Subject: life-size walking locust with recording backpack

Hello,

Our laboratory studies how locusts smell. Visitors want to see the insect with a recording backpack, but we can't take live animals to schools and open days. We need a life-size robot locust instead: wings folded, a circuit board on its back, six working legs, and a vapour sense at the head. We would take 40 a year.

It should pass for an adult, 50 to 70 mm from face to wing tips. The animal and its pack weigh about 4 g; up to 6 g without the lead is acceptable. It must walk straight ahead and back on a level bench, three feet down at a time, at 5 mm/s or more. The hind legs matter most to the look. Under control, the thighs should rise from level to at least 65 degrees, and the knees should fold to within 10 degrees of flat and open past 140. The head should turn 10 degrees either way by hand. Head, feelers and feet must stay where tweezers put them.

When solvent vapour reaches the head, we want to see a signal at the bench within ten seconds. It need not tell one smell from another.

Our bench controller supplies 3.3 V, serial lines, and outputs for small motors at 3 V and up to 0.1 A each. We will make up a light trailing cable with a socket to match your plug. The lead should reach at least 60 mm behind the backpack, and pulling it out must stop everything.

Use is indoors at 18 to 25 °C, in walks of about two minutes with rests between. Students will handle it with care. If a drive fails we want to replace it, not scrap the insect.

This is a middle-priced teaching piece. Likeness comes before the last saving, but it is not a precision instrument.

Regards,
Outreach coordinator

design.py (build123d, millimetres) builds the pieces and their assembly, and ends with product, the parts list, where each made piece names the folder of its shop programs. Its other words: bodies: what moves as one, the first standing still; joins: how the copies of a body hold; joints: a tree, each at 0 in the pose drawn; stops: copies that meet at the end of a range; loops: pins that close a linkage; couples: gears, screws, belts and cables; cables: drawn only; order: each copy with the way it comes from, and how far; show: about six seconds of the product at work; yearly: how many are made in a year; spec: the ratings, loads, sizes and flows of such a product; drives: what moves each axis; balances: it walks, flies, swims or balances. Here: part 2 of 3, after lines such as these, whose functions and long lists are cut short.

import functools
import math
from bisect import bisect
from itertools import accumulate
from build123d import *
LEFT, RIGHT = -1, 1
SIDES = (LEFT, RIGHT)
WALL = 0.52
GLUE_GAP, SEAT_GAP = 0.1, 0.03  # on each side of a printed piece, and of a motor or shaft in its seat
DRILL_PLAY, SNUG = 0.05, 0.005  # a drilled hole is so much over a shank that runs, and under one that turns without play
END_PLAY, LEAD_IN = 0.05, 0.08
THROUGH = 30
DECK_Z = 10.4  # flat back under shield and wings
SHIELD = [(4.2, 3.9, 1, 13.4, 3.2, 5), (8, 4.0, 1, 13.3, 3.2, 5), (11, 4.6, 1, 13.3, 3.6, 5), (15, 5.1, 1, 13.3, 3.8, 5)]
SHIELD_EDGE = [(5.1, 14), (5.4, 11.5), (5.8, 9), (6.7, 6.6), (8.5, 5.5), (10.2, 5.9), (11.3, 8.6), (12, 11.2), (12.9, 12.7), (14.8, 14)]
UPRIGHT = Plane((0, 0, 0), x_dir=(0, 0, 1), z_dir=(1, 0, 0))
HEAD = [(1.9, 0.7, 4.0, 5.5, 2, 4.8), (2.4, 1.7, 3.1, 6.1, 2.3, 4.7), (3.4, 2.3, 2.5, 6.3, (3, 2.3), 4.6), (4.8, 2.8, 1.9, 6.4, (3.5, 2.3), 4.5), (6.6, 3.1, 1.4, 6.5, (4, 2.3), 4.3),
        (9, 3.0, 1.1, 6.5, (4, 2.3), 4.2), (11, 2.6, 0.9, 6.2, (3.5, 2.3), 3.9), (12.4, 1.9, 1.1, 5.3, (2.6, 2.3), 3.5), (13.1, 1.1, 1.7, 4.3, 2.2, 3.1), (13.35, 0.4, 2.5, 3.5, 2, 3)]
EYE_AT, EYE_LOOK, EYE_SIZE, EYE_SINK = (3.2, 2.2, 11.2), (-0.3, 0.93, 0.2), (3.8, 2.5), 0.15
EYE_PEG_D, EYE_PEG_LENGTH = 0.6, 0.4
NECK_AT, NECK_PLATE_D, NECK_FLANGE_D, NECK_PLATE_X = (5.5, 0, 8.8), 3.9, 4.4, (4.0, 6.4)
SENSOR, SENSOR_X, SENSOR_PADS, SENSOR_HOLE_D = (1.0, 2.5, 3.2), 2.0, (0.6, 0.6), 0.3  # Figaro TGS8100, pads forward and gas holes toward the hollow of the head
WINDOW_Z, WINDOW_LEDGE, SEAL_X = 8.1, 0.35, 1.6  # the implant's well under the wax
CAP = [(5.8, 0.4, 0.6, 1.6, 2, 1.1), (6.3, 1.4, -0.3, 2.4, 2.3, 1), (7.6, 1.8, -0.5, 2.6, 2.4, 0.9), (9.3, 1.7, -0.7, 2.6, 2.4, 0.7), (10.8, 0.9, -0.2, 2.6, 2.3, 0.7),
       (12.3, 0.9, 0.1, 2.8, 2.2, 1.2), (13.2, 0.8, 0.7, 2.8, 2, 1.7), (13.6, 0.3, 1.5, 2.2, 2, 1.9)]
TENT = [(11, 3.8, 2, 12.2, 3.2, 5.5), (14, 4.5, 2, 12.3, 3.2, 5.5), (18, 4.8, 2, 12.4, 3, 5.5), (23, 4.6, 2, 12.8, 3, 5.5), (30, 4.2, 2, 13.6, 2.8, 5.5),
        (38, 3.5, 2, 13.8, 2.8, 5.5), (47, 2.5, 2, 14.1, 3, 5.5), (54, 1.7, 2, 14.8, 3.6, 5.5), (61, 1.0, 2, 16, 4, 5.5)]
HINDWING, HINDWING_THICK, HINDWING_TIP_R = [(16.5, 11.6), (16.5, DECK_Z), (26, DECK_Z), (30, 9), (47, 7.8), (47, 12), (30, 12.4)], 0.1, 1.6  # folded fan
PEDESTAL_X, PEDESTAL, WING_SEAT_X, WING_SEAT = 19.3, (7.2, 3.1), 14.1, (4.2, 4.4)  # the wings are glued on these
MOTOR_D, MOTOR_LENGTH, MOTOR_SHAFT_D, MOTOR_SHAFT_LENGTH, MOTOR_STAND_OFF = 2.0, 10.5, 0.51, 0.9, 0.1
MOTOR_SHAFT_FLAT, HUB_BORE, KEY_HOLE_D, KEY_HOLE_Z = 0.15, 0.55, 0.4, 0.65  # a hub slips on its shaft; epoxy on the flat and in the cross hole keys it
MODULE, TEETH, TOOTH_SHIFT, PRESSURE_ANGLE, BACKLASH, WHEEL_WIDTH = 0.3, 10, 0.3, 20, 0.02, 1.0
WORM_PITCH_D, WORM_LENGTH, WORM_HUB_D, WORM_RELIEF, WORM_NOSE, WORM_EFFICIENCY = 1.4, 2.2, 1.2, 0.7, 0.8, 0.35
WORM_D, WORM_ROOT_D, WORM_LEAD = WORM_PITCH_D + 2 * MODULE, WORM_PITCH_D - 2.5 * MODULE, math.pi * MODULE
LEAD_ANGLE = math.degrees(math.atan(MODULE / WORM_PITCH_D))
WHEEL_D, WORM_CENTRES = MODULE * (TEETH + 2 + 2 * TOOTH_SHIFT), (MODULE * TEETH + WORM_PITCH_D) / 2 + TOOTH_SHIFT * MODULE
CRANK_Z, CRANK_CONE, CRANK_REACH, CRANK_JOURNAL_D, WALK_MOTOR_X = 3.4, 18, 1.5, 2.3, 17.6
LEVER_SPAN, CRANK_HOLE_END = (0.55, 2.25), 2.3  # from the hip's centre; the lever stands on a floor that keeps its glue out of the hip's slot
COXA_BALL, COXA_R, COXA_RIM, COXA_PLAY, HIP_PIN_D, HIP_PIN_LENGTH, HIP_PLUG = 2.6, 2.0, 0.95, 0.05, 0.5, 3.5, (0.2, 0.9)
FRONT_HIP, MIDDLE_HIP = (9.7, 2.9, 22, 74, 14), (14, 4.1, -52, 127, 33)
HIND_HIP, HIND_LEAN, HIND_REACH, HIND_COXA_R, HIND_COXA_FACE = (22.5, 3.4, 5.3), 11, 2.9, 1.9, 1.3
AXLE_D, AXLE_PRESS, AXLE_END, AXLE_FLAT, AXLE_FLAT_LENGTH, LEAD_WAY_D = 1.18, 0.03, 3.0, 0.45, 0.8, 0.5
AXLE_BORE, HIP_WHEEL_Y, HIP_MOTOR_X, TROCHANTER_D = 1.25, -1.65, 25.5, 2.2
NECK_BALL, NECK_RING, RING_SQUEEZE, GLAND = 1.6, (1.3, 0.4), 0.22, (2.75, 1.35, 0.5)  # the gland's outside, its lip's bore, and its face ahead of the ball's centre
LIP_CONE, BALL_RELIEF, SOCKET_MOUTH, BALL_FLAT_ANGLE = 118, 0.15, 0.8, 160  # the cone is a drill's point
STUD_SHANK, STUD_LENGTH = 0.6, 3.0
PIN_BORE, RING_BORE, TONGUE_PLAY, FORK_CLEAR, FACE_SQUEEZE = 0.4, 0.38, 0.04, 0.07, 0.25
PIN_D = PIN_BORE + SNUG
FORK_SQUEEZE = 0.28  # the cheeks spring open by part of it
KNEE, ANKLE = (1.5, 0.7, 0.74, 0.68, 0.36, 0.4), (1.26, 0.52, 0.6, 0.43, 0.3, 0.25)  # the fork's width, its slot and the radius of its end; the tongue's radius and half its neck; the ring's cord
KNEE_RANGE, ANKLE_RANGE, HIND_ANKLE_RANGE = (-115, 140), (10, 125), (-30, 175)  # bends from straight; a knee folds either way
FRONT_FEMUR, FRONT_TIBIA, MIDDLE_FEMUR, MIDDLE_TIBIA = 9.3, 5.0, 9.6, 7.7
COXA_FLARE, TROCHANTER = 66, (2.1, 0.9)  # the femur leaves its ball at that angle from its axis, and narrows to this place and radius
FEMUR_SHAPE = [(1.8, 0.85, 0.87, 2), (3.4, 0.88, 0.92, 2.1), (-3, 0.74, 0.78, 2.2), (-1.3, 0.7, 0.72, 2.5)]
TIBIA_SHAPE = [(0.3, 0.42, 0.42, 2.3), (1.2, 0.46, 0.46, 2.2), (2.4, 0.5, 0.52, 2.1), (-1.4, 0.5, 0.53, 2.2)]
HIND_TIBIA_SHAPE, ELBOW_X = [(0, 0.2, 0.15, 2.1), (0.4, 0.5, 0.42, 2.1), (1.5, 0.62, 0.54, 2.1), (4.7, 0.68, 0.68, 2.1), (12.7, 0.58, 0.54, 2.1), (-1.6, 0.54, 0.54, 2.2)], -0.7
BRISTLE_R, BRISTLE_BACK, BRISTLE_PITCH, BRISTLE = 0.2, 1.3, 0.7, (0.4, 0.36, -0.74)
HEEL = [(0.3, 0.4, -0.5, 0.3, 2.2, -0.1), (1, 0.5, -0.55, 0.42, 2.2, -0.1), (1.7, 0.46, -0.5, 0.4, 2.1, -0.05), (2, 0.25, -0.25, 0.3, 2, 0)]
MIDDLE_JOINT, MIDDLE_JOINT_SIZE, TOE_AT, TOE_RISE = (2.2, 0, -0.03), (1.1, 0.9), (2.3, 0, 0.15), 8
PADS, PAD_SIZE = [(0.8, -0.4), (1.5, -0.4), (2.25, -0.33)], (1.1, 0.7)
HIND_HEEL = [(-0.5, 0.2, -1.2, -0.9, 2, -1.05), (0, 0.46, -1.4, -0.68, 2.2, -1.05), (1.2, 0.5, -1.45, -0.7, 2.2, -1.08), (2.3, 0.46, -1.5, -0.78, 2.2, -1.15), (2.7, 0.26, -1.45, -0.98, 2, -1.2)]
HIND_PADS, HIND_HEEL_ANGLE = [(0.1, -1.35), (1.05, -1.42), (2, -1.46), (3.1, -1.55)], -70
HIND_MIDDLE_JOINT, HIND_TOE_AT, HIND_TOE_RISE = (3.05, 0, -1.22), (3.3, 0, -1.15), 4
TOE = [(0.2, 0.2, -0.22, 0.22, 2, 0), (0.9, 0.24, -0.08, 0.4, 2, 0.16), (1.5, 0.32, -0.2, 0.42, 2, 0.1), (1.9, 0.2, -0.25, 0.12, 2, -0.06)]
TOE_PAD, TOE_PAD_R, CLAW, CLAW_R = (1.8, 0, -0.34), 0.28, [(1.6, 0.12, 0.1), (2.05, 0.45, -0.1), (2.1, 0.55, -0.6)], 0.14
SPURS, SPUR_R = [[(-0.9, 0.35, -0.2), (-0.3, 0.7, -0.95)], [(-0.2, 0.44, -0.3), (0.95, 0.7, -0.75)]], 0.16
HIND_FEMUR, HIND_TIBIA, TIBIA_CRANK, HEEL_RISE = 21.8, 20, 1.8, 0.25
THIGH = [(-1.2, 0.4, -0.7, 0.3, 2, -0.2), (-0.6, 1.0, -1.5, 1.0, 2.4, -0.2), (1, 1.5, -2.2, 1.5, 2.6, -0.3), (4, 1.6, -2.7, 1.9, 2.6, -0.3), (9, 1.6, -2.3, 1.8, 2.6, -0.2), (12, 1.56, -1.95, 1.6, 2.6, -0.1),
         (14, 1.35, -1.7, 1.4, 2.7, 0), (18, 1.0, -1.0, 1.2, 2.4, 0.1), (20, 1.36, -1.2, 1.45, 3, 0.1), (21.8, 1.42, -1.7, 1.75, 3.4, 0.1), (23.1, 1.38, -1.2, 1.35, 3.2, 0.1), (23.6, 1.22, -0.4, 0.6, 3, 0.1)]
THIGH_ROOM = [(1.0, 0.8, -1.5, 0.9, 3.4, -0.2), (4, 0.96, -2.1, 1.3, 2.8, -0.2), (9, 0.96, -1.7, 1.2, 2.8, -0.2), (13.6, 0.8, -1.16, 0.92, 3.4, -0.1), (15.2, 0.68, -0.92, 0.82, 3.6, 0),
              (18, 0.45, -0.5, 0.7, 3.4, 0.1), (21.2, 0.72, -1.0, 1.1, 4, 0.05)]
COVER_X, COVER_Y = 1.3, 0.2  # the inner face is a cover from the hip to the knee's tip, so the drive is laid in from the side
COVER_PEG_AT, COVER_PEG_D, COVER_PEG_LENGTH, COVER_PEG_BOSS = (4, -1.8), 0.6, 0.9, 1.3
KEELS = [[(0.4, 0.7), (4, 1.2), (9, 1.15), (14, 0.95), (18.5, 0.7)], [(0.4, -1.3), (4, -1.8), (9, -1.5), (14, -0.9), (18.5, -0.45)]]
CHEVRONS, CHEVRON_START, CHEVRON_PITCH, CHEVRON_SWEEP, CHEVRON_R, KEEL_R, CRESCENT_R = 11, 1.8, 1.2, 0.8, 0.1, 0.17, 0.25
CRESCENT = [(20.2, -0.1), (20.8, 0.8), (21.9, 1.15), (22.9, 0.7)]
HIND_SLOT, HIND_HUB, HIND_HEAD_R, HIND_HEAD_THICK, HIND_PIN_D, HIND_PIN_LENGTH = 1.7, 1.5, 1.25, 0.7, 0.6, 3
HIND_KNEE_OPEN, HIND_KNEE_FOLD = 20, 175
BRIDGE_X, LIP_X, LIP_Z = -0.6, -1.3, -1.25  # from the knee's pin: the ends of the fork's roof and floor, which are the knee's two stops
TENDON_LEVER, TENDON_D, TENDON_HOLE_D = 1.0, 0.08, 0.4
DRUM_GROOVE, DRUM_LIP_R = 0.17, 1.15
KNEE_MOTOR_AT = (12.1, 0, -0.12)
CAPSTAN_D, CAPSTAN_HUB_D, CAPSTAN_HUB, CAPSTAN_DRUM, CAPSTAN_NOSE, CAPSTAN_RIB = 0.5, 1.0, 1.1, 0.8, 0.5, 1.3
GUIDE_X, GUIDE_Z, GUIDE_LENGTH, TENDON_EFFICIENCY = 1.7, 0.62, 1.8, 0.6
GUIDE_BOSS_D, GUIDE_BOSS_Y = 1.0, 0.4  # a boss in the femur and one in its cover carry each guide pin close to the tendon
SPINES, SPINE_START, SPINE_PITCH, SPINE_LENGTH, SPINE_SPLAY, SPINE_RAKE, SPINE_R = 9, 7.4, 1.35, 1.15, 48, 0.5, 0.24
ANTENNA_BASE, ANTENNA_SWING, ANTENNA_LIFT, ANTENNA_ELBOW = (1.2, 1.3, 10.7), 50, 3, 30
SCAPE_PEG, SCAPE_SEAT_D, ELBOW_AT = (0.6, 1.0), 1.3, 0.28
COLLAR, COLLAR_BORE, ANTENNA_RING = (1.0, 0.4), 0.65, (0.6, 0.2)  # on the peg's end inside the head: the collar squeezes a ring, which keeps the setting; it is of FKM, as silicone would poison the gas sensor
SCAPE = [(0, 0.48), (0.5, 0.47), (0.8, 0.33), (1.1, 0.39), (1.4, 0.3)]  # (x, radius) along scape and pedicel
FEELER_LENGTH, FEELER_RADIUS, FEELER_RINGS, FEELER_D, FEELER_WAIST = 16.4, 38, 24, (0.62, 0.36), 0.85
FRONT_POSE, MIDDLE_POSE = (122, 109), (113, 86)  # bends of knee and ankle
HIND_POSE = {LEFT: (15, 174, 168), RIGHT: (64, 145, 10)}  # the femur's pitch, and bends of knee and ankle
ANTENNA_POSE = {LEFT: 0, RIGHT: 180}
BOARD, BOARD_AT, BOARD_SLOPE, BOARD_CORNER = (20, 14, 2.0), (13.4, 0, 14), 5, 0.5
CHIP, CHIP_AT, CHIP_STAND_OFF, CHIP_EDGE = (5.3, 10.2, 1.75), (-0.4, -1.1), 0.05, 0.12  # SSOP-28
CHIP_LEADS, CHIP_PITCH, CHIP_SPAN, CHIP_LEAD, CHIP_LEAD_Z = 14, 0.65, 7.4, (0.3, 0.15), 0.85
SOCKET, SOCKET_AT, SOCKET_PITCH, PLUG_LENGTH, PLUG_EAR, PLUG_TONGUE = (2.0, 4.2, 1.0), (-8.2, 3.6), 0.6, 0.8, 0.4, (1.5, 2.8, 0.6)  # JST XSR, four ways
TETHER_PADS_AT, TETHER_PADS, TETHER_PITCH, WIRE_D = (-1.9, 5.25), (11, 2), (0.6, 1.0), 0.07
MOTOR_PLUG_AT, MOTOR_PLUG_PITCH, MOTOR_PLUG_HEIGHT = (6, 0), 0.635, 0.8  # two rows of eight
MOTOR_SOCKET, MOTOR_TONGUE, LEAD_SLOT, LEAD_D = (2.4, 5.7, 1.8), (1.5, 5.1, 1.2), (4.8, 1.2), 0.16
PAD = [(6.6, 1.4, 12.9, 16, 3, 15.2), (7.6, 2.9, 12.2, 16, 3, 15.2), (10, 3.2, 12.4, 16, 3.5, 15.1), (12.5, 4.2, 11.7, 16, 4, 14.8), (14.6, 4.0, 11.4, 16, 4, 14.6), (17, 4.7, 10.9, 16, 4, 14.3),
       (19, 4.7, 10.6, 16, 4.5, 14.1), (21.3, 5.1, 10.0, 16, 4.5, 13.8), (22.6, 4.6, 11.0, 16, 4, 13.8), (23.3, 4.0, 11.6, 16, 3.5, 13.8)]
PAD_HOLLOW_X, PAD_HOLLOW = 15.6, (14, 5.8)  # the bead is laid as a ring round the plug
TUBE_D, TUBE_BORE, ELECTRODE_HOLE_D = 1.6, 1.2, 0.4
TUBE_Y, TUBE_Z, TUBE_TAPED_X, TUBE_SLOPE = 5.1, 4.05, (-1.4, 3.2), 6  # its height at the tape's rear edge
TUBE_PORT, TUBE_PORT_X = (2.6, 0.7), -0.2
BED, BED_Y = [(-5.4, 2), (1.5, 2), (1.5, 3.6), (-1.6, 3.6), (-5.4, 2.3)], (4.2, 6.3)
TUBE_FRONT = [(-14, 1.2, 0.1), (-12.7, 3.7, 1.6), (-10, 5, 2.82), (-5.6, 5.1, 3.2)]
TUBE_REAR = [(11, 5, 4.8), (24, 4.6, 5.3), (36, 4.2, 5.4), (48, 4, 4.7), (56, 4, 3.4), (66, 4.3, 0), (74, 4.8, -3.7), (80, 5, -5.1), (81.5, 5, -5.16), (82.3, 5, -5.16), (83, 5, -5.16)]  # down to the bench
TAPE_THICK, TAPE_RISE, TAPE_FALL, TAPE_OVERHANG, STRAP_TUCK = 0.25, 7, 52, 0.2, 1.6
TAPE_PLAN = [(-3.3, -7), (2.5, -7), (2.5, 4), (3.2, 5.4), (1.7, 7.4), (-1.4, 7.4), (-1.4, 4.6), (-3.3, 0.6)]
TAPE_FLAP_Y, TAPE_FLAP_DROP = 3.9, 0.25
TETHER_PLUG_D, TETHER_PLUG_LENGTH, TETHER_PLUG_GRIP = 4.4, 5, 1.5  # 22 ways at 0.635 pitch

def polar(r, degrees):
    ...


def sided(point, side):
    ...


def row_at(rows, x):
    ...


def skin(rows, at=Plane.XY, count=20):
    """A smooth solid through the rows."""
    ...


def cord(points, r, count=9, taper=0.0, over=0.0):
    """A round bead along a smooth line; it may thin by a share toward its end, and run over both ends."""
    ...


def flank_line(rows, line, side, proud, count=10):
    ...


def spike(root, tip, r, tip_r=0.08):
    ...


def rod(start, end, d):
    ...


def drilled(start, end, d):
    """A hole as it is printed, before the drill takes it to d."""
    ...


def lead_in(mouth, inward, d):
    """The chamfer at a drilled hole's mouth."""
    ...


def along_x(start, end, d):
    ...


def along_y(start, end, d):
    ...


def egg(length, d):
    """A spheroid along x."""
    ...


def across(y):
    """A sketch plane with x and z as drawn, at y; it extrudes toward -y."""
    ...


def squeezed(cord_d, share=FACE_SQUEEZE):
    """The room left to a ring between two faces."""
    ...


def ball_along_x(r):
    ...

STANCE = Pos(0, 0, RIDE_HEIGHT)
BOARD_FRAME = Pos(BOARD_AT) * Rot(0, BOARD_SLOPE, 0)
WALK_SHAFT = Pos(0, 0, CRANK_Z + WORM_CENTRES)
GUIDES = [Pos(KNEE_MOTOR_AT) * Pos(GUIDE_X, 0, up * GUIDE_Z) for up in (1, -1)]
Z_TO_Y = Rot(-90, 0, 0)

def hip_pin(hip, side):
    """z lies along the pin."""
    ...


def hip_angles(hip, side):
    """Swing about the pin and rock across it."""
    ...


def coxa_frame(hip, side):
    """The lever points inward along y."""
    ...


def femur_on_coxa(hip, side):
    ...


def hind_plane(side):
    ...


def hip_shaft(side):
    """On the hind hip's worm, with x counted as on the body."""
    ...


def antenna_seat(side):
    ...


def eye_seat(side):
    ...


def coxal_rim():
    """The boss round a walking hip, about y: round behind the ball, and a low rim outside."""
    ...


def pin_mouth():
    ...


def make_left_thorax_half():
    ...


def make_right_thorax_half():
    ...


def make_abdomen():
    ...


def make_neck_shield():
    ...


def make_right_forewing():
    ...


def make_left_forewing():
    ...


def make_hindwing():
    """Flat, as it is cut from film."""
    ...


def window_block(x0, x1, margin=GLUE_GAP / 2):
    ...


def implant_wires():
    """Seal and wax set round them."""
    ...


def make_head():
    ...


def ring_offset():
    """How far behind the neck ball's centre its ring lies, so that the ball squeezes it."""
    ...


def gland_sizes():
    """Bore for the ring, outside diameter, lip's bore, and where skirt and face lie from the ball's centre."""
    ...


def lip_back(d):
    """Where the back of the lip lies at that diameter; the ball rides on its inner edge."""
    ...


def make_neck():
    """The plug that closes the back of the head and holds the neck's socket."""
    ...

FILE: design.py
def make_gland():
    """Along x; it goes on over the shank. The lip's inner edge holds the ball."""
    bore, outside, lip, skirt, face = gland_sizes()
    with BuildPart() as gland:
        with BuildSketch():
            Polygon((skirt, bore / 2), *((lip_back(d), d / 2) for d in (bore, lip)), (face, lip / 2), (face, outside / 2), (skirt + LEAD_IN, outside / 2), (skirt, outside / 2 - LEAD_IN), align=None)
        revolve(axis=Axis.X)
    return gland.part


def make_ball_stud():
    """Along x, with the ball at the origin; the ball has a flat where it is parted off."""
    r, shank = NECK_BALL / 2, STUD_SHANK / 2
    with BuildPart() as stud:
        with BuildSketch():
            with BuildLine():
                flat, neck = polar(r, BALL_FLAT_ANGLE), (math.sqrt(r * r - shank * shank), shank)
                ThreePointArc(flat, (0, r), neck)
                Polyline(neck, (STUD_LENGTH - LEAD_IN, shank), (STUD_LENGTH, shank - LEAD_IN), (STUD_LENGTH, 0), (flat[0], 0), flat)
            make_face()
        revolve(axis=Axis.X)
    return stud.part


def o_ring(bore, cord_d):
    with BuildPart() as ring:
        Torus((bore + cord_d) / 2, cord_d / 2)
    return ring.part


def make_neck_ring():
    return o_ring(*NECK_RING)


def make_antenna_ring():
    return o_ring(*ANTENNA_RING)


def make_eye():
    with BuildPart() as eye:
        with Locations((0, 0, -EYE_SINK)):
            add(egg(*EYE_SIZE))
        split(bisect_by=Plane.XY)
        Cylinder(EYE_PEG_D / 2, 2 * EYE_PEG_LENGTH)
    return eye.part


def make_antenna():
    """Beyond scape and pedicel the feeler curves down and tapers toward its tip; each ring widens from a waist to a rim."""
    (root, tip), elbow, start = FEELER_D, Pos(ELBOW_AT, 0, 0) * Rot(0, -ANTENNA_ELBOW, 0), SCAPE[-1][0] - GLUE_GAP
    step = (FEELER_LENGTH - start) / FEELER_RINGS
    with BuildPart() as antenna:
        with BuildSketch(Plane(elbow)):
            with BuildLine():
                heel = CenterArc((0, 0), SCAPE[0][1], 90, 90)
                ThreePointArc(*SCAPE[:3])
                ThreePointArc(*SCAPE[2:])
                Polyline(SCAPE[-1], (SCAPE[-1][0], 0), heel @ 1)
            make_face()
        revolve(axis=Axis(elbow * Rot(0, 90, 0)))
        split(bisect_by=Plane.YZ)
        add(along_x(-SCAPE_PEG[1], 0, SCAPE_PEG[0] - SEAT_GAP))
        chamfer(antenna.edges().sort_by(Axis.X)[0], LEAD_IN)
        for k, share in [(k + at, share) for k in range(FEELER_RINGS) for at, share in ((0, FEELER_WAIST), (0.75, 1))] + [(FEELER_RINGS, 0.5)]:
            with BuildSketch(Plane(elbow * Pos(start, 0, -FEELER_RADIUS) * Rot(0, math.degrees(k * step / FEELER_RADIUS), 0) * Pos(0, 0, FEELER_RADIUS) * Plane.YZ.location)):
                Circle(share * (root + (tip - root) * (k / FEELER_RINGS) ** 2) / 2)
        loft(ruled=True)
    return antenna.part


def make_antenna_collar():
    with BuildPart() as collar:
        Cylinder(COLLAR[0] / 2, COLLAR[1], align=(Align.CENTER, Align.CENTER, Align.MIN))
        Hole(COLLAR_BORE / 2)
    return collar.part


def make_gas_sensor():
    with BuildPart() as sensor:
        Box(*SENSOR, align=(Align.MIN, Align.CENTER, Align.CENTER))
        with Locations(sensor.faces().sort_by(Axis.X)[-1]), GridLocations(*(2 * pitch for pitch in SENSOR_PADS), 2, 2):
            Hole(SENSOR_HOLE_D / 2, SENSOR_HOLE_D)
    return sensor.part


def make_inner_seal():
    with BuildPart() as seal:
        add(window_block(SEAL_X, SENSOR_X))
        add(implant_wires(), mode=Mode.SUBTRACT)
    return seal.part

def make_head_cap():
    with BuildPart() as face:
        add(skin(HEAD, UPRIGHT, 26))
        add(window_block(0, SEAL_X), mode=Mode.SUBTRACT)
        add(window_block(SEAL_X, SENSOR_X))
    with BuildPart() as cap:
        add(skin(CAP, UPRIGHT))
        add(face.part, mode=Mode.SUBTRACT)
        # it is kept clear of the antennae
        for side in SIDES:
            add(antenna_seat(side) * spike((-WALL, 0, 0), (3, 0, 0), SCAPE_SEAT_D / 2 + SEAT_GAP, 1.2 * SCAPE_SEAT_D), mode=Mode.SUBTRACT)
        add(implant_wires(), mode=Mode.SUBTRACT)
    return cap.part


# ---------------------------------------------------------------- legs
def fork_end(hinge, x):
    """The last rows of a limb: full at the pin, and rounded off beyond it."""
    width, _, r, *_ = hinge
    return [(x + ahead * r, wide * width / 2, -high * r, high * r, 3, 0) for ahead, wide, high in ((-0.5, 0.98, 0.98), (0, 1, 1), (0.5, 0.96, 0.87), (0.85, 0.82, 0.53), (1, 0.62, 0.2))]


def limb(stations, length, hinge, count):
    return skin([(x + length * (x < 0), half, -high, high, n, 0) for x, half, high, n in stations] + fork_end(hinge, length), count=count)


def pin_hole(x=0.0, z=0.0, d=PIN_BORE):
    return drilled((x, -HIND_PIN_LENGTH, z), (x, HIND_PIN_LENGTH, z), d)


def fork_room(hinge, low, high, x, z=0.0):
    """The pin's seat, and the slot that a tongue sweeps between two angles; its two flanks are the stops."""
    _, slot, r, eye, neck, _ = hinge
    with BuildPart() as room:
        with BuildSketch(Plane.XZ):
            with Locations((x, z)):
                Circle(eye + TONGUE_PLAY)
                Polygon((0, 0), *(polar(4 * r, low + (high - low) * k / 4) for k in range(5)), align=None)
                for angle in (low, high):
                    Rectangle(5 * r, 2 * neck, rotation=angle, align=(Align.MIN, Align.CENTER))
        extrude(amount=slot / 2, both=True)
        add(pin_hole(x, z, PIN_BORE + DRILL_PLAY))
    return room.part


def fork_sweep(hinge, *folded):
    """What a limb leaves free for the fork that carries it, whose shaft lies at those angles when it is folded."""
    r = hinge[2] + FORK_CLEAR
    with BuildPart() as room:
        with BuildSketch(Plane.XZ):
            Circle(r)
            for angle in folded:
                Rectangle(4 * r, 2 * r, rotation=angle, align=(Align.MIN, Align.CENTER))
        extrude(amount=2 * r, both=True)
    return room.part


def tongue(hinge, angle, length):
    """It lies against the cheek at -y, and has the ring's seat in its other face."""
    _, slot, _, eye, neck, cord_d = hinge
    with BuildPart() as plate:
        with BuildSketch(across(slot / 2 - TONGUE_PLAY)):
            Circle(eye)
            with Locations(polar(length / 2, angle)):
                Rectangle(length, 2 * neck, rotation=angle)
        extrude(amount=slot - TONGUE_PLAY)
        add(along_y(slot / 2 - squeezed(cord_d, FORK_SQUEEZE), slot, PIN_BORE + 2.6 * cord_d), mode=Mode.SUBTRACT)
    return plate.part


@functools.cache
def walking_femur(hip, length):
    """The right one, about the centre of its coxa: the hip pin lies along z, and the lever along -y."""
    waist = (HIP_PIN_D + DRILL_PLAY) / 2 / math.cos(math.radians(CRANK_CONE))
    mouth = waist + COXA_BALL * math.tan(math.radians(CRANK_CONE + 1))
    with BuildPart() as shaft:
        with BuildSketch(Plane.XZ):
            with BuildLine():
                ball = CenterArc((0, 0), COXA_BALL / 2, 180, COXA_FLARE - 180)
                TangentArc(ball @ 1, TROCHANTER, tangent=ball % 1)
                Polyline(TROCHANTER, (TROCHANTER[0], 0), ball @ 0)
            make_face()
        revolve(axis=Axis.X)
        add(limb(FEMUR_SHAPE, length, KNEE, 40))
        add(fork_room(KNEE, *(-bend for bend in KNEE_RANGE[::-1]), length), mode=Mode.SUBTRACT)
    with BuildPart() as femur:
        add(femur_on_coxa(hip, RIGHT) * shaft.part)
        with BuildSketch(Plane.YZ):
            Polygon((waist, 0), (mouth, COXA_BALL), (-mouth, COXA_BALL), (-waist, 0), (-mouth, -COXA_BALL), (mouth, -COXA_BALL), align=None)
        extrude(amount=(HIP_PIN_D + DRILL_PLAY) / 2, both=True, mode=Mode.SUBTRACT)
        add(drilled((0, -LEVER_SPAN[0], 0), (0, -COXA_BALL, 0), HIP_PIN_D + DRILL_PLAY), mode=Mode.SUBTRACT)
    return femur.part


def make_right_front_femur():
    return walking_femur(FRONT_HIP, FRONT_FEMUR)


def make_left_front_femur():
    return mirror(make_right_front_femur(), Plane.XZ)


def make_right_middle_femur():
    return walking_femur(MIDDLE_HIP, MIDDLE_FEMUR)


def make_left_middle_femur():
    return mirror(make_right_middle_femur(), Plane.XZ)


def walking_tibia(length):
    with BuildPart() as tibia:
        add(limb(TIBIA_SHAPE, length, ANKLE, 40))
        roots = [Vector(length - BRISTLE_BACK - BRISTLE_PITCH * k, 0, 0) for k in range(int(length * 0.7))]
        add([spike(root, root + sided(BRISTLE, side), BRISTLE_R + side * 0.01, BRISTLE_R / 4) for root in roots for side in SIDES])
        add(fork_sweep(KNEE, *(180 + bend for bend in KNEE_RANGE)), mode=Mode.SUBTRACT)
        add(tongue(KNEE, 0, 3 * KNEE[2]))
        add([fork_room(ANKLE, *ANKLE_RANGE, length), pin_hole()], mode=Mode.SUBTRACT)
    return tibia.part


def make_front_tibia():
    return walking_tibia(FRONT_TIBIA)


def make_middle_tibia():
    return walking_tibia(MIDDLE_TIBIA)


def clawed_toe():
    with BuildPart() as toe:
        add(skin(TOE, count=10))
        add(Pos(TOE_PAD) * ball_along_x(TOE_PAD_R))
        for side in SIDES:
            add(cord([sided(p, side) for p in CLAW], CLAW_R, taper=0.55))
    return toe.part


def sole_pads(places):
    return [Pos(x, 0, z) * Rot(0, 0, 90) * Rot(-90, 0, 0) * egg(*PAD_SIZE) for x, z in places]


def make_foot():
    with BuildPart() as foot:
        add(skin(HEEL, count=10))
        add(Pos(MIDDLE_JOINT) * egg(*MIDDLE_JOINT_SIZE))
        add(sole_pads(PADS))
        add(Pos(TOE_AT) * Rot(0, -TOE_RISE, 0) * clawed_toe())
        add(fork_sweep(ANKLE, 180 - ANKLE_RANGE[1]), mode=Mode.SUBTRACT)
        add(tongue(ANKLE, 0, 2 * ANKLE[2]))
        add(pin_hole(), mode=Mode.SUBTRACT)
    return foot.part


def make_hind_foot():
    """It hangs below its pin, so that it folds back flat along the tibia."""
    with BuildPart() as foot:
        add(skin(HIND_HEEL, count=14))
        add(Pos(HIND_MIDDLE_JOINT) * egg(*MIDDLE_JOINT_SIZE))
        add(sole_pads(HIND_PADS))
        add(Pos(HIND_TOE_AT) * Rot(0, -HIND_TOE_RISE, 0) * clawed_toe())
        add(tongue(ANKLE, HIND_HEEL_ANGLE, 2 * ANKLE[2]))
        add(pin_hole(), mode=Mode.SUBTRACT)
    return foot.part


def cover_block(gap):
    return Solid.make_box(THROUGH, THROUGH, THROUGH, Plane((COVER_X + gap, -COVER_Y - THROUGH, -THROUGH / 2)))


def cover_peg(gap):
    x, z = COVER_PEG_AT
    return rod((x, -COVER_Y, z), (x, COVER_PEG_LENGTH + gap - COVER_Y, z), COVER_PEG_D + gap)


@functools.cache
def hind_thigh():
    """The right femur and its cover in one."""
    with BuildPart() as room:
        add(skin(THIGH_ROOM, count=30))
        # the motor's bed, the rib that carries the capstan's nose, and the bosses of the cover's peg and the guide pins
        add(Pos(KNEE_MOTOR_AT) * Rot(90, 0, 0) * along_x(-MOTOR_LENGTH - SEAT_GAP, SEAT_GAP, MOTOR_D + 2 * SEAT_GAP))
        with BuildSketch(Plane(Pos(KNEE_MOTOR_AT) * Plane.YZ.offset(MOTOR_STAND_OFF + CAPSTAN_HUB + CAPSTAN_DRUM).location)):
            Rectangle(THROUGH, CAPSTAN_RIB)
            with Locations((-COVER_Y, 0)):
                SlotCenterToCenter(2 * COVER_Y, CAPSTAN_D + 2 * SEAT_GAP, mode=Mode.SUBTRACT)
        extrude(amount=CAPSTAN_NOSE, mode=Mode.SUBTRACT)
        add(rod(*((COVER_PEG_AT[0], side * THROUGH, COVER_PEG_AT[1]) for side in SIDES), COVER_PEG_BOSS), mode=Mode.SUBTRACT)
        add([guide * along_y(side * GUIDE_BOSS_Y, side * GUIDE_LENGTH, GUIDE_BOSS_D) for guide in GUIDES for side in SIDES], mode=Mode.SUBTRACT)
    with BuildPart() as thigh:
        add(skin(THIGH, count=36))
        # herringbone between two keels, and the crescent on each side of the knee
        for k in range(CHEVRONS):
            x = CHEVRON_START + k * CHEVRON_PITCH
            _, _, bottom, top, _, mid = row_at(THIGH, x)
            arms = [[(x, mid + 0.07 * (edge - mid)), (x + CHEVRON_SWEEP, mid + 0.55 * (edge - mid))] for edge in (top, bottom)]
            add([cord(flank_line(THIGH, arm, RIGHT, 0.02, 3), CHEVRON_R) for arm in arms], mode=Mode.SUBTRACT)
        add([cord(flank_line(THIGH, keel, side, -0.04), KEEL_R) for keel in KEELS for side in SIDES])
        add([cord(flank_line(THIGH, CRESCENT, side, -0.08), CRESCENT_R) for side in SIDES])
        add(room.part, mode=Mode.SUBTRACT)
        # the fork: its roof stops the tibia's heel when the knee is open, and its floor the crank when it is folded
        with BuildSketch(Plane.XZ):
            with Locations((HIND_FEMUR, 0)):
                Circle(HIND_HEAD_R + 2 * FORK_CLEAR)
                Polygon((BRIDGE_X, THROUGH), (BRIDGE_X, 0), (LIP_X, 0), (LIP_X, LIP_Z), (2 * LIP_X, LIP_Z), (2 * LIP_X, -THROUGH), (THROUGH, 0), align=None)
        extrude(amount=HIND_SLOT / 2, both=True, mode=Mode.SUBTRACT)
        add(pin_hole(HIND_FEMUR, 0, HIND_PIN_D + DRILL_PLAY), mode=Mode.SUBTRACT)
        add([lead_in((HIND_FEMUR, side * HIND_SLOT / 2, 0), (0, side, 0), HIND_PIN_D + DRILL_PLAY) for side in SIDES], mode=Mode.SUBTRACT)
        add([guide * along_y(-GUIDE_LENGTH / 2 - SEAT_GAP, GUIDE_LENGTH / 2, PIN_D + 2 * SEAT_GAP) for guide in GUIDES], mode=Mode.SUBTRACT)
    return thigh.part


@functools.cache
def make_right_hind_femur():
    face, floor = HIND_COXA_FACE + END_PLAY - HIND_REACH, AXLE_END - HIND_REACH
    with BuildPart() as femur:
        add(hind_thigh())
        add([cover_block(0), cover_peg(GLUE_GAP)], mode=Mode.SUBTRACT)
        add(along_y(face, -WALL, TROCHANTER_D))
        # seat of the axle with its flat, and the lead's way from it to the motor
        add(along_y(face, floor - AXLE_FLAT_LENGTH + GLUE_GAP, AXLE_BORE), mode=Mode.SUBTRACT)
        add(along_y(face, floor, AXLE_BORE).split(Plane.XY.offset(AXLE_FLAT + SEAT_GAP), Keep.BOTTOM), mode=Mode.SUBTRACT)
        with Locations((-LEAD_WAY_D / 2, floor + LEAD_WAY_D / 4, 0)):
            Box(COVER_X + LEAD_WAY_D, LEAD_WAY_D + GLUE_GAP, LEAD_WAY_D, align=(Align.MIN, Align.CENTER, Align.CENTER), mode=Mode.SUBTRACT)
    return femur.part


def make_left_hind_femur():
    return mirror(make_right_hind_femur(), Plane.XZ)


@functools.cache
def make_right_femur_cover():
    """Located by its peg and the knee's pin."""
    with BuildPart() as cover:
        add(hind_thigh())
        add(cover_block(GLUE_GAP), mode=Mode.INTERSECT)
        add(cover_peg(0))
    return cover.part


def make_left_femur_cover():
    return mirror(make_right_femur_cover(), Plane.XZ)


def on_tibia(x, z, bend):
    """Where a point of the femur, counted from the knee's pin, lies on the tibia at that bend."""
    return tuple((Rot(0, 0, bend) * Pos(x, z)).position)[:2]


TENDON_HOLE = polar(TENDON_LEVER + (TENDON_HOLE_D - TENDON_D) / 2, (HIND_KNEE_OPEN + HIND_KNEE_FOLD) / 2)


def make_hind_tibia():
    floor, hub = TENDON_LEVER - TENDON_D / 2, HIND_HUB / 2
    with BuildPart() as tibia:
        # head: the crank to the shaft, with the faces that land on the fork's roof and floor
        with BuildSketch(Plane.XZ):
            Circle(HIND_HEAD_R)
            Polygon((0, 0), *(on_tibia(LIP_X, z, HIND_KNEE_FOLD) for z in (0, -TIBIA_CRANK)), (0, TIBIA_CRANK + HEEL_RISE),
                    *(on_tibia(x, z, HIND_KNEE_OPEN) for x, z in ((0, TIBIA_CRANK + HEEL_RISE), (BRIDGE_X, TIBIA_CRANK), (BRIDGE_X, 0))), align=None)
        extrude(amount=HIND_HEAD_THICK / 2, both=True)
        # hub and drum, with a groove on each side of the crank
        with BuildSketch():
            half = [(0, hub), (HIND_PIN_D, hub), (DRUM_LIP_R, hub - 0.05), (DRUM_LIP_R, hub - 0.15), (floor, HIND_HEAD_THICK / 2 + DRUM_GROOVE)]
            Polygon(*((r, -y) for r, y in half), *half[::-1], align=None)
        revolve(axis=Axis.Y)
        with Locations((0, 0, TIBIA_CRANK)):
            add(Pos(ELBOW_X, 0, 0) * limb(HIND_TIBIA_SHAPE, HIND_TIBIA - ELBOW_X, ANKLE, 90))
            # two rows of spines, and two pairs of spurs at the ankle
            add([Pos(HIND_TIBIA, 0, 0) * spike(*(sided(p, side) for p in spur), SPUR_R, SPUR_R / 3) for spur in SPURS for side in SIDES])
            up, out = polar(SPINE_LENGTH, SPINE_SPLAY)
            add([spike((x, side * out / 4, up / 4), (x + SPINE_RAKE, side * out, up), SPINE_R) for x in (SPINE_START + k * SPINE_PITCH for k in range(SPINES)) for side in SIDES])
        add(fork_room(ANKLE, *(end + HIND_HEEL_ANGLE for end in HIND_ANKLE_RANGE), HIND_TIBIA, TIBIA_CRANK), mode=Mode.SUBTRACT)
        add([pin_hole(0, 0, HIND_PIN_D + DRILL_PLAY), pin_hole(*TENDON_HOLE, TENDON_HOLE_D)], mode=Mode.SUBTRACT)
        add([lead_in((0, side * hub, 0), (0, -side, 0), HIND_PIN_D + DRILL_PLAY) for side in SIDES], mode=Mode.SUBTRACT)
    return tibia.part


def plain_pin(d, length):
    """Along z, about its middle."""
    with BuildPart() as pin:
        Cylinder(d / 2, length)
        chamfer(pin.edges().filter_by(GeomType.CIRCLE), d / 10)
    return pin.part


def make_knee_pin():
    return plain_pin(PIN_D, KNEE[0])


def make_ankle_pin():
    return plain_pin(PIN_D, ANKLE[0])


def make_knee_ring():
    return o_ring(RING_BORE, KNEE[-1])


def make_ankle_ring():
    return o_ring(RING_BORE, ANKLE[-1])


def ring_seat(hinge):
    return Pos(0, (hinge[1] - squeezed(hinge[-1], FORK_SQUEEZE)) / 2, 0) * Z_TO_Y


def make_guide_pin():
    return plain_pin(PIN_D, GUIDE_LENGTH)


def make_hip_pin():
    return plain_pin(HIP_PIN_D, HIP_PIN_LENGTH)


def make_crank_pin():
    """A leg's lever."""
    return plain_pin(HIP_PIN_D, LEVER_SPAN[1] - LEVER_SPAN[0])


def make_hip_plug():
    """A drop of resin in the countersunk mouth of the hip pin's hole."""
    with BuildPart() as plug:
        add(pin_mouth())
        add(coxal_rim(), mode=Mode.INTERSECT)
    return plug.part


def make_hind_knee_pin():
    with BuildPart() as dowel:
        Cylinder(HIND_PIN_D / 2, HIND_PIN_LENGTH, align=(Align.CENTER, Align.CENTER, Align.MIN))
        chamfer(dowel.edges().filter_by(GeomType.CIRCLE), HIND_PIN_D / 10)
    return dowel.part


# ---------------------------------------------------------------- drives
def make_motor():
    """Its face lies at z = 0, and its shaft points up."""
    with BuildPart() as motor:
        Cylinder(MOTOR_D / 2, MOTOR_LENGTH, align=(Align.CENTER, Align.CENTER, Align.MAX))
        chamfer(motor.edges().filter_by(GeomType.CIRCLE), LEAD_IN)
        Hole(MOTOR_SHAFT_D / 2 + SEAT_GAP / 2, 2 * MOTOR_SHAFT_LENGTH + SEAT_GAP)
    return motor.part


def make_motor_shaft():
    with BuildPart() as shaft:
        add(rod((0, 0, -2 * MOTOR_SHAFT_LENGTH), (0, 0, MOTOR_SHAFT_LENGTH), MOTOR_SHAFT_D))
        with Locations((MOTOR_SHAFT_FLAT, 0, KEY_HOLE_Z - KEY_HOLE_D)):
            Box(MOTOR_SHAFT_D, MOTOR_SHAFT_D, MOTOR_SHAFT_LENGTH, align=(Align.MIN, Align.CENTER, Align.MIN), mode=Mode.SUBTRACT)
    return shaft.part


def motor_hub(d, end):
    """It is bonded on the motor's shaft with epoxy, in line in a V-block, and stands clear of the motor's face at z = 0."""
    with BuildPart() as hub:
        add(rod((0, 0, MOTOR_STAND_OFF), (0, 0, end), d))
        add([rod((0, 0, 0), (0, 0, MOTOR_SHAFT_LENGTH), HUB_BORE), rod((0, 0, KEY_HOLE_Z), (d, 0, KEY_HOLE_Z), KEY_HOLE_D)], mode=Mode.SUBTRACT)
    return hub.part


def worm_shaft(*centres):
    """Along z from the motor's face: a hub, a right-hand thread about each centre, and a nose. All threads lie on one helix, whose groove passes +x at z = 0."""
    r, slope = WORM_PITCH_D / 2, math.tan(math.radians(PRESSURE_ANGLE))
    with BuildPart() as groove:
        with BuildSketch(Plane.XZ):
            Polygon(*((r + rise * MODULE, way * (WORM_LEAD / 4 + rise * MODULE * slope)) for rise, way in ((-1.3, -1), (1.3, -1), (1.3, 1), (-1.3, 1))), align=None)
        sweep(path=Edge.make_helix(WORM_LEAD, WORM_LEAD, r), is_frenet=True)
    with BuildPart() as worm:
        for z in centres:
            with Locations((0, 0, z)):
                Cylinder(WORM_D / 2, WORM_LENGTH, rotation=(0, 0, 90))
        for k in range(math.ceil((max(centres) + WORM_LENGTH) / WORM_LEAD)):
            add(Pos(0, 0, k * WORM_LEAD) * groove.part, mode=Mode.SUBTRACT)
        add(rod((0, 0, MOTOR_SHAFT_LENGTH), (0, 0, max(centres) + WORM_LENGTH / 2 + WORM_NOSE), WORM_ROOT_D))
        chamfer(worm.edges().sort_by(Axis.Z)[-1], LEAD_IN)
        add(motor_hub(WORM_HUB_D, min(centres) - WORM_LENGTH / 2 - WORM_RELIEF))
    return worm.part


def make_walking_worm():
    return worm_shaft(WALK_MOTOR_X - MIDDLE_HIP[0], WALK_MOTOR_X - FRONT_HIP[0])


def make_hip_worm():
    return worm_shaft(HIP_MOTOR_X - HIND_HIP[0])


@functools.cache
def worm_wheel():
    """About z, with a tooth on +x in its middle plane; the teeth slant by the worm's lead angle."""
    pitch, pressure = MODULE * TEETH / 2, math.radians(PRESSURE_ANGLE)
    base, tip = pitch * math.cos(pressure), WHEEL_D / 2
    root, thick = tip - 2.25 * MODULE, WORM_LEAD / 2 + 2 * TOOTH_SHIFT * MODULE * math.tan(pressure) - BACKLASH
    twist = math.degrees(WHEEL_WIDTH * math.tan(math.radians(LEAD_ANGLE)) / pitch)

    def flank(r, tooth, way):
        roll = math.acos(min(base / r, 1))
        return polar(r, tooth * 360 / TEETH - twist / 2 + way * math.degrees(thick / 2 / pitch + math.tan(pressure) - pressure - math.tan(roll) + roll))

    with BuildSketch(Plane.XY.offset(-WHEEL_WIDTH / 2)) as teeth:
        with BuildLine():
            for k in range(TEETH):
                for way in (-1, 1):
                    Line(flank(root, k, way), flank(base, k, way))
                    ThreePointArc(*(flank(r, k, way) for r in (base, (base + tip) / 2, tip)))
                Line(flank(tip, k, -1), flank(tip, k, 1))
                Line(flank(root, k, 1), flank(root, k + 1, -1))
        make_face()
    return Solid.extrude_linear_with_rotation(teeth.sketch.face(), (0, 0, -WHEEL_WIDTH / 2), (0, 0, WHEEL_WIDTH), twist)


def in_mesh(motor, centre):
    """The place of a wheel on the +x side of a motor's worm, so far from its face, turned so that a tooth lies in the groove."""
    return motor * Pos(WORM_CENTRES, 0, centre) * Z_TO_Y * Rot(0, 0, 180 - centre / WORM_LEAD % 1 * 360 / TEETH)


WALK_MOTOR = WALK_SHAFT * Plane((WALK_MOTOR_X, 0, 0), x_dir=(0, 0, -1), z_dir=(-1, 0, 0)).location
HIP_MOTORS = [hip_shaft(side) * Plane((HIP_MOTOR_X, 0, 0), x_dir=(0, 0, 1), z_dir=(-1, 0, 0)).location for side in SIDES]


def crank_frame(hip):
    return in_mesh(WALK_MOTOR, WALK_MOTOR_X - hip[0])


def crank_holes(hip):
    """Mouth and floor of each lever's hole, on the wheel."""
    mouth = CRANK_REACH / math.cos(math.radians(CRANK_CONE)) - GLUE_GAP
    return [[(crank_frame(hip).inverse() * coxa_frame(hip, side) * Pos(0, -side * reach, 0)).position for reach in (mouth, CRANK_HOLE_END)] for side in SIDES]


def crank_wheel(hip):
    with BuildPart() as wheel:
        Cylinder(CRANK_JOURNAL_D / 2, 2 * (hip[1] - CRANK_REACH))
        chamfer(wheel.edges().filter_by(GeomType.CIRCLE), LEAD_IN)
        add(worm_wheel())
        add([rod(*ends, HIP_PIN_D + DRILL_PLAY) for ends in crank_holes(hip)], mode=Mode.SUBTRACT)
    return wheel.part


def make_front_crank_wheel():
    return crank_wheel(FRONT_HIP)


def make_middle_crank_wheel():
    return crank_wheel(MIDDLE_HIP)


def make_hip_wheel():
    """Its bore has a flat on +x."""
    with BuildPart() as wheel:
        add(worm_wheel())
        with BuildSketch():
            Circle((AXLE_D - AXLE_PRESS) / 2)
            split(bisect_by=Plane.YZ.offset(AXLE_FLAT - AXLE_PRESS / 2), keep=Keep.BOTTOM)
        extrude(amount=WHEEL_WIDTH, both=True, mode=Mode.SUBTRACT)
    return wheel.part


def make_hip_axle():
    """Along x, outward, and hollow for the knee motor's lead. The wheel is pressed on one flat up to its shoulder, and the other drives the femur."""
    ends = HIP_WHEEL_Y + WHEEL_WIDTH / 2 - AXLE_FLAT_LENGTH, AXLE_END
    with BuildPart() as axle:
        add(along_x(*ends, AXLE_D))
        chamfer(axle.edges().filter_by(GeomType.CIRCLE), LEAD_IN)
        add(along_x(-THROUGH, THROUGH, LEAD_WAY_D), mode=Mode.SUBTRACT)
        with Locations(*[(x, 0, AXLE_FLAT) for x in ends]):
            Box(2 * AXLE_FLAT_LENGTH, AXLE_D, AXLE_D, align=(Align.CENTER, Align.CENTER, Align.MIN), mode=Mode.SUBTRACT)
    return axle.part


def make_capstan():
    with BuildPart() as capstan:
        add(motor_hub(CAPSTAN_HUB_D, MOTOR_STAND_OFF + CAPSTAN_HUB))
        with BuildSketch(capstan.faces().sort_by(Axis.Z)[-1]):
            Circle(CAPSTAN_D / 2)
        extrude(amount=CAPSTAN_DRUM + CAPSTAN_NOSE)
        chamfer(capstan.edges().sort_by(Axis.Z)[-1], LEAD_IN)
    return capstan.part


def make_tendon_wrap():
    with BuildPart() as wrap:
        with Locations(*[(0, side * (HIND_HEAD_THICK + DRUM_GROOVE) / 2, 0) for side in SIDES]):
            Cylinder(TENDON_LEVER + TENDON_D / 2, DRUM_GROOVE, rotation=(90, 0, 0))
            Cylinder(TENDON_LEVER - TENDON_D / 2, DRUM_GROOVE, rotation=(90, 0, 0), mode=Mode.SUBTRACT)
        with Locations((TENDON_HOLE[0], 0, TENDON_HOLE[1])):
            Cylinder((TENDON_HOLE_D - DRILL_PLAY) / 2, HIND_HEAD_THICK + DRUM_GROOVE, rotation=(90, 0, 0))
    return wrap.part


# ---------------------------------------------------------------- backpack
def make_bond_pad():
    """A bead of adhesive on shield and wings, squeezed flat by the board."""
    with BuildPart() as shield:
        add(skin(SHIELD))
        split(bisect_by=Plane.YZ.offset(SHIELD_EDGE[-1][0] - WALL), keep=Keep.BOTTOM)
    with BuildPart() as pad:
        add(skin(PAD, count=36))
        add(shield.part, mode=Mode.SUBTRACT)
        add(skin(TENT), mode=Mode.SUBTRACT)
        split(bisect_by=Plane(BOARD_FRAME), keep=Keep.BOTTOM)
        with BuildSketch(Plane((PAD_HOLLOW_X, 0, DECK_Z))) as hollow:
            Trapezoid(PAD_HOLLOW[1], PAD_HOLLOW[0], 86, rotation=90)
            fillet(hollow.vertices(), 1)
        extrude(amount=THROUGH, mode=Mode.SUBTRACT)
    return pad.part

def make_board():
    with BuildPart() as board:
        with BuildSketch():
            RectangleRounded(*BOARD[:2], BOARD_CORNER)
        extrude(amount=BOARD[2])
    return board.part


def make_amplifier_chip():
    (width, thick), body, toe = CHIP_LEAD, CHIP[0] / 2, CHIP_SPAN / 2
    with BuildPart() as chip:
        with Locations((0, 0, CHIP_STAND_OFF)):
            Box(*CHIP, align=(Align.CENTER, Align.CENTER, Align.MIN))
        chamfer(chip.edges().group_by(Axis.Z)[-1], CHIP_EDGE)
        # gull-wing leads
        with BuildSketch(*[across((k - (CHIP_LEADS - 1) / 2) * CHIP_PITCH) for k in range(CHIP_LEADS)]):
            Polygon((body, CHIP_LEAD_Z), (body, CHIP_LEAD_Z - thick), (body + thick, CHIP_LEAD_Z - thick), (body + 2 * thick, 0), (toe, 0), (toe, thick),
                    (body + 3 * thick, thick), (body + 2 * thick, CHIP_LEAD_Z), align=None)
            mirror(about=Plane.YZ)
        extrude(amount=width / 2, both=True)
    return chip.part


def plug_tongue(size):
    """Keyed by one cut corner."""
    with BuildPart() as tongue:
        Box(*size, align=(Align.MIN, Align.CENTER, Align.CENTER))
        chamfer(tongue.edges().filter_by(Axis.X).group_by(Axis.Z)[0].sort_by(Axis.Y)[0], 0.3)
    return tongue.part


def connector_socket(size, tongue):
    with BuildPart() as socket:
        Box(*size, align=(Align.MIN, Align.CENTER, Align.CENTER))
        add(plug_tongue(tongue), mode=Mode.SUBTRACT)
    return socket.part


def make_electrode_socket():
    return connector_socket(SOCKET, PLUG_TONGUE)


def make_electrode_base():
    with BuildPart() as plug:
        Box(PLUG_LENGTH, *SOCKET[1:], align=(Align.MAX, Align.CENTER, Align.CENTER))
        # an ear at each end, behind which tweezers take it
        with Locations((-PLUG_LENGTH, 0, 0)):
            Box(PLUG_LENGTH / 2, SOCKET[1] + 2 * PLUG_EAR, SOCKET[2], align=(Align.MIN, Align.CENTER, Align.CENTER))
        fillet(plug.edges().group_by(Axis.X)[0], 0.2)
        add(plug_tongue(PLUG_TONGUE))
    return plug.part


def make_motor_socket():
    return connector_socket(MOTOR_SOCKET, MOTOR_TONGUE)


def make_motor_plug():
    with BuildPart() as plug:
        Box(MOTOR_PLUG_HEIGHT, *MOTOR_SOCKET[1:], align=(Align.MAX, Align.CENTER, Align.CENTER))
        add(plug_tongue(MOTOR_TONGUE))
    return plug.part


def in_tube(x):
    """The point of the taped length's axis at x."""
    return Vector(x, TUBE_Y, TUBE_Z + (x - TUBE_TAPED_X[1]) * math.tan(math.radians(TUBE_SLOPE)))


TUBE_LINE = [*map(Vector, TUBE_FRONT), *map(in_tube, TUBE_TAPED_X), *map(Vector, TUBE_REAR)]


def tube_path():
    return Edge.make_spline(TUBE_LINE)


def tether_wires():
    """Each wire's way from the tube's port to its pad, row by row."""
    (columns, rows), (x, y) = TETHER_PADS, TETHER_PADS_AT
    steps = [(k - (columns - 1) / 2, row - (rows - 1) / 2) for row in range(rows) for k in range(columns)]
    return [(in_tube(TUBE_PORT_X + 2 * k * WIRE_D) + (0, 3 * row * WIRE_D, -TUBE_D / 2), Vector(x + k * TETHER_PITCH[0], y + row * TETHER_PITCH[1], BOARD[2])) for k, row in steps]


def make_tube():
    with BuildPart() as tube:
        add(cord(TUBE_LINE, TUBE_D / 2, 60))
        add(cord(TUBE_LINE, TUBE_BORE / 2, 60, over=GLUE_GAP), mode=Mode.SUBTRACT)
        # skived port under the tape, where the tether wires leave, and the hole by which the electrode does
        with BuildSketch(Plane(in_tube(TUBE_PORT_X))):
            SlotOverall(*TUBE_PORT)
        extrude(amount=-TUBE_D, mode=Mode.SUBTRACT)
        with Locations(TUBE_FRONT[1]):
            Cylinder(ELECTRODE_HOLE_D / 2, TUBE_D, align=(Align.CENTER, Align.CENTER, Align.MAX), mode=Mode.SUBTRACT)
    return tube.part


def make_tube_bed():
    """The tether's strain relief: black epoxy under tube and tape, which bonds the tube to the board and pots the wires and their solder joints"""
    with BuildPart() as bed:
        with BuildSketch(across(BED_Y[1])):
            Polygon(*BED, align=None)
        extrude(amount=BED_Y[1] - BED_Y[0])
        add(cord(TUBE_LINE, TUBE_D / 2, 60), mode=Mode.SUBTRACT)
        add([rod(start, 2 * end - start, WIRE_D) for start, end in tether_wires()], mode=Mode.SUBTRACT)
    return bed.part


def tape_line(lift):
    """(y, z) from the chip's left end, over the tube, and round the board's right edge."""
    r, top, edge = TUBE_D / 2 + lift, BOARD[2] + CHIP_STAND_OFF + CHIP[2] + lift, BOARD[1] / 2 + lift
    wrap = [(TUBE_Y + y, TUBE_Z + z) for y, z in (polar(r, 90 + turn) for turn in (TAPE_RISE, 0, -TAPE_FALL))]
    leave = wrap[0][0] - (wrap[0][1] - top) / math.tan(math.radians(TAPE_RISE))
    land = wrap[2][1] - (edge - wrap[2][0]) * math.tan(math.radians(TAPE_FALL))
    return [(CHIP_AT[1] - CHIP[1] / 2 - TAPE_OVERHANG, top), (leave, top), *wrap, (edge, land), (edge, -lift), (BOARD[1] / 2 - STRAP_TUCK, -lift)]


def make_tape():
    under, over = tape_line(0), tape_line(TAPE_THICK)
    with BuildPart() as tape:
        with BuildSketch(Plane.YZ):
            with BuildLine():
                Polyline(*under[2::-1], *over[:3])
                Polyline(*under[4:], *over[:3:-1])
                ThreePointArc(*under[2:5])
                ThreePointArc(*over[2:5])
            make_face()
        extrude(amount=THROUGH, both=True)
        # it narrows to a strap beyond the tube
        with BuildSketch():
            Polygon(*TAPE_PLAN, align=None)
        extrude(amount=THROUGH, both=True, mode=Mode.INTERSECT)
        # its rear edge is pressed down behind the chip
        with BuildSketch(Plane.YZ.offset(CHIP_AT[0] + CHIP[0] / 2)):
            (y, z), rise = under[1], math.tan(math.radians(TAPE_RISE))
            Polygon(under[0], (0, z - TAPE_FLAP_DROP), (TAPE_FLAP_Y, z - TAPE_FLAP_DROP), (TAPE_FLAP_Y, z + (TAPE_FLAP_Y - y) * rise), under[1], align=None)
        extrude(amount=TAPE_THICK)
    return tape.part


def make_tether_plug():
    """Along z; the tube ends at z = 0."""
    with BuildPart() as plug:
        with Locations((0, 0, -TETHER_PLUG_GRIP)):
            Cylinder(TETHER_PLUG_D / 2, TETHER_PLUG_LENGTH, align=(Align.CENTER, Align.CENTER, Align.MIN))
        chamfer(plug.edges().sort_by(Axis.Z)[0], 0.5)
        Cylinder((TUBE_D + DRILL_PLAY) / 2, TETHER_PLUG_GRIP, align=(Align.CENTER, Align.CENTER, Align.MAX), mode=Mode.SUBTRACT)
        with BuildSketch(plug.faces().sort_by(Axis.Z)[-1]):
            Circle(TETHER_PLUG_D / 2 - 0.3)
            with Locations((TETHER_PLUG_D / 2, 0)):
                Rectangle(1.2, 0.5, mode=Mode.SUBTRACT)
        extrude(amount=-TETHER_PLUG_GRIP, mode=Mode.SUBTRACT)
    return plug.part


# ---------------------------------------------------------------- pose
def chain(femur, femur_length, tibia_end, knee, ankle):
    tibia = femur * Pos(femur_length, 0, 0) * Rot(0, knee, 0)
    return {"femur": femur, "tibia": tibia, "foot": tibia * Pos(tibia_end) * Rot(0, -ankle, 0), "knee": knee, "ankle": ankle}


def walking_leg(hip, femur_length, tibia_length, pose, side):
    coxa, (swing, rock) = STANCE * coxa_frame(hip, side), hip_angles(hip, side)
    return {"coxa": coxa, "pin": STANCE * hip_pin(hip, side) * Rot(0, 0, swing), "lever": coxa * Pos(0, -side * sum(LEVER_SPAN) / 2, 0), "swing": swing, "rock": rock,
            **chain(coxa * femur_on_coxa(hip, side), femur_length, (tibia_length, 0, 0), *pose)}


def hind_leg(side, pitch, knee, ankle):
    hip = STANCE * hind_plane(side) * Rot(0, -pitch, 0)
    leg = chain(hip * Pos(0, side * HIND_REACH, 0), HIND_FEMUR, (HIND_TIBIA, 0, TIBIA_CRANK), knee, ankle)
    return {"axle": hip * Rot(0, 0, side * 90), "motor": leg["femur"] * Pos(KNEE_MOTOR_AT) * Rot(0, 90, 0), **leg}


FRONT_LEGS = [walking_leg(FRONT_HIP, FRONT_FEMUR, FRONT_TIBIA, FRONT_POSE, side) for side in SIDES]
MIDDLE_LEGS = [walking_leg(MIDDLE_HIP, MIDDLE_FEMUR, MIDDLE_TIBIA, MIDDLE_POSE, side) for side in SIDES]
HIND_LEGS = [hind_leg(side, *HIND_POSE[side]) for side in SIDES]
WALKING_LEGS = FRONT_LEGS + MIDDLE_LEGS
FEELERS = [STANCE * antenna_seat(side) * Rot(ANTENNA_POSE[side], 0, 0) for side in SIDES]
WALK_DRIVE, HIP_DRIVES = STANCE * WALK_MOTOR, [STANCE * at for at in HIP_MOTORS]
HIP_WHEELS = [leg["axle"] * Pos(HIP_WHEEL_Y, 0, 0) * UPRIGHT.location for leg in HIND_LEGS]
HIP_WORMS = [at * Rot(0, 0, TEETH * HIND_POSE[side][0] - 360 * (HIP_MOTOR_X - HIND_HIP[0]) / WORM_LEAD) for side, at in zip(SIDES, HIP_DRIVES)]
NECK = STANCE * Pos(NECK_AT)
PACK = STANCE * BOARD_FRAME
ELECTRODE_PORT = PACK * Pos(SOCKET_AT[0] - SOCKET[0] / 2, SOCKET_AT[1], -SOCKET[2] / 2)
TUBE_END = PACK * Plane(tube_path() @ 1, z_dir=tube_path() % 1).location

if __name__ == "__main__":
    front_tibia, middle_tibia, hind_tibia, foot, hind_foot = make_front_tibia(), make_middle_tibia(), make_hind_tibia(), make_foot(), make_hind_foot()
    eye, antenna, collar, hindwing = make_eye(), make_antenna(), make_antenna_collar(), make_hindwing()
    knee_pin, ankle_pin, guide_pin, hind_pin = make_knee_pin(), make_ankle_pin(), make_guide_pin(), make_hind_knee_pin()
    antenna_ring, knee_ring, ankle_ring = make_antenna_ring(), make_knee_ring(), make_ankle_ring()
    coxa_pin, crank_pin, hip_plug = make_hip_pin(), make_crank_pin(), make_hip_plug()
    motor, motor_shaft, hip_worm, hip_wheel, hip_axle, capstan, wrap = make_motor(), make_motor_shaft(), make_hip_worm(), make_hip_wheel(), make_hip_axle(), make_capstan(), make_tendon_wrap()
    assembly = Compound(children=[
        STANCE * make_right_thorax_half(),  # Right thorax half-1
        STANCE * make_left_thorax_half(),  # Left thorax half-1
        STANCE * make_abdomen(),  # Abdomen-1
        STANCE * make_neck_shield(),  # Neck shield-1
        STANCE * make_left_forewing(),  # Left forewing-1
        STANCE * make_right_forewing(),  # Right forewing-1
        *[STANCE * across(y).location * hindwing for y in (-PEDESTAL[1] / 2, PEDESTAL[1] / 2 + HINDWING_THICK)],  # Hindwing
        STANCE * make_head(),  # Head-1
        NECK * make_neck(),  # Neck-1
        NECK * make_gland(),  # Gland-1
        NECK * make_ball_stud(),  # Ball stud-1
        NECK * Pos(-ring_offset(), 0, 0) * Rot(0, 90, 0) * make_neck_ring(),  # Neck ring-1
        *[STANCE * eye_seat(side).location * eye for side in SIDES],  # Eye
        *[at * antenna for at in FEELERS],  # Antenna
        *[at * Pos(-SCAPE_PEG[1], 0, 0) * Rot(0, 90, 0) * collar for at in FEELERS],  # Antenna collar
        *[at * Pos(COLLAR[1] + squeezed(ANTENNA_RING[1]) / 2 - SCAPE_PEG[1], 0, 0) * Rot(0, 90, 0) * antenna_ring for at in FEELERS],  # Antenna ring
        STANCE * Pos(SENSOR_X, 0, WINDOW_Z) * make_gas_sensor(),  # Gas sensor-1
        STANCE * make_inner_seal(),  # Inner seal-1
        STANCE * make_head_cap(),  # Head cap-1
        FRONT_LEGS[0]["coxa"] * make_left_front_femur(),  # Left front femur-1
        FRONT_LEGS[1]["coxa"] * make_right_front_femur(),  # Right front femur-1
        MIDDLE_LEGS[0]["coxa"] * make_left_middle_femur(),  # Left middle femur-1
        MIDDLE_LEGS[1]["coxa"] * make_right_middle_femur(),  # Right middle femur-1
        *[leg["tibia"] * front_tibia for leg in FRONT_LEGS],  # Front tibia
        *[leg["tibia"] * middle_tibia for leg in MIDDLE_LEGS],  # Middle tibia
        *[leg["foot"] * foot for leg in WALKING_LEGS],  # Foot
        HIND_LEGS[0]["femur"] * make_left_hind_femur(),  # Left hind femur-1
        HIND_LEGS[1]["femur"] * make_right_hind_femur(),  # Right hind femur-1
        HIND_LEGS[0]["femur"] * make_left_femur_cover(),  # Left femur cover-1
        HIND_LEGS[1]["femur"] * make_right_femur_cover(),  # Right femur cover-1
        *[leg["tibia"] * hind_tibia for leg in HIND_LEGS],  # Hind tibia
        *[leg["foot"] * hind_foot for leg in HIND_LEGS],  # Hind foot
        *[leg["pin"] * coxa_pin for leg in WALKING_LEGS],  # Hip pin
        *[STANCE * hip_pin(hip, side) * Rot(0, 0, 90 - 90 * side) * hip_plug for hip in (FRONT_HIP, MIDDLE_HIP) for side in SIDES],  # Hip plug
        *[leg["lever"] * Z_TO_Y * crank_pin for leg in WALKING_LEGS],  # Crank pin
        *[leg["tibia"] * Z_TO_Y * knee_pin for leg in WALKING_LEGS],  # Knee pin
        *[leg["tibia"] * Pos(0, -HIND_PIN_LENGTH / 2, 0) * Z_TO_Y * hind_pin for leg in HIND_LEGS],  # Hind knee pin
        *[leg["foot"] * Z_TO_Y * ankle_pin for leg in WALKING_LEGS + HIND_LEGS],  # Ankle pin
        *[leg["tibia"] * ring_seat(KNEE) * knee_ring for leg in WALKING_LEGS],  # Knee ring
        *[leg["foot"] * ring_seat(ANKLE) * ankle_ring for leg in WALKING_LEGS + HIND_LEGS],  # Ankle ring
        WALK_DRIVE * motor,  # Walking motor-1
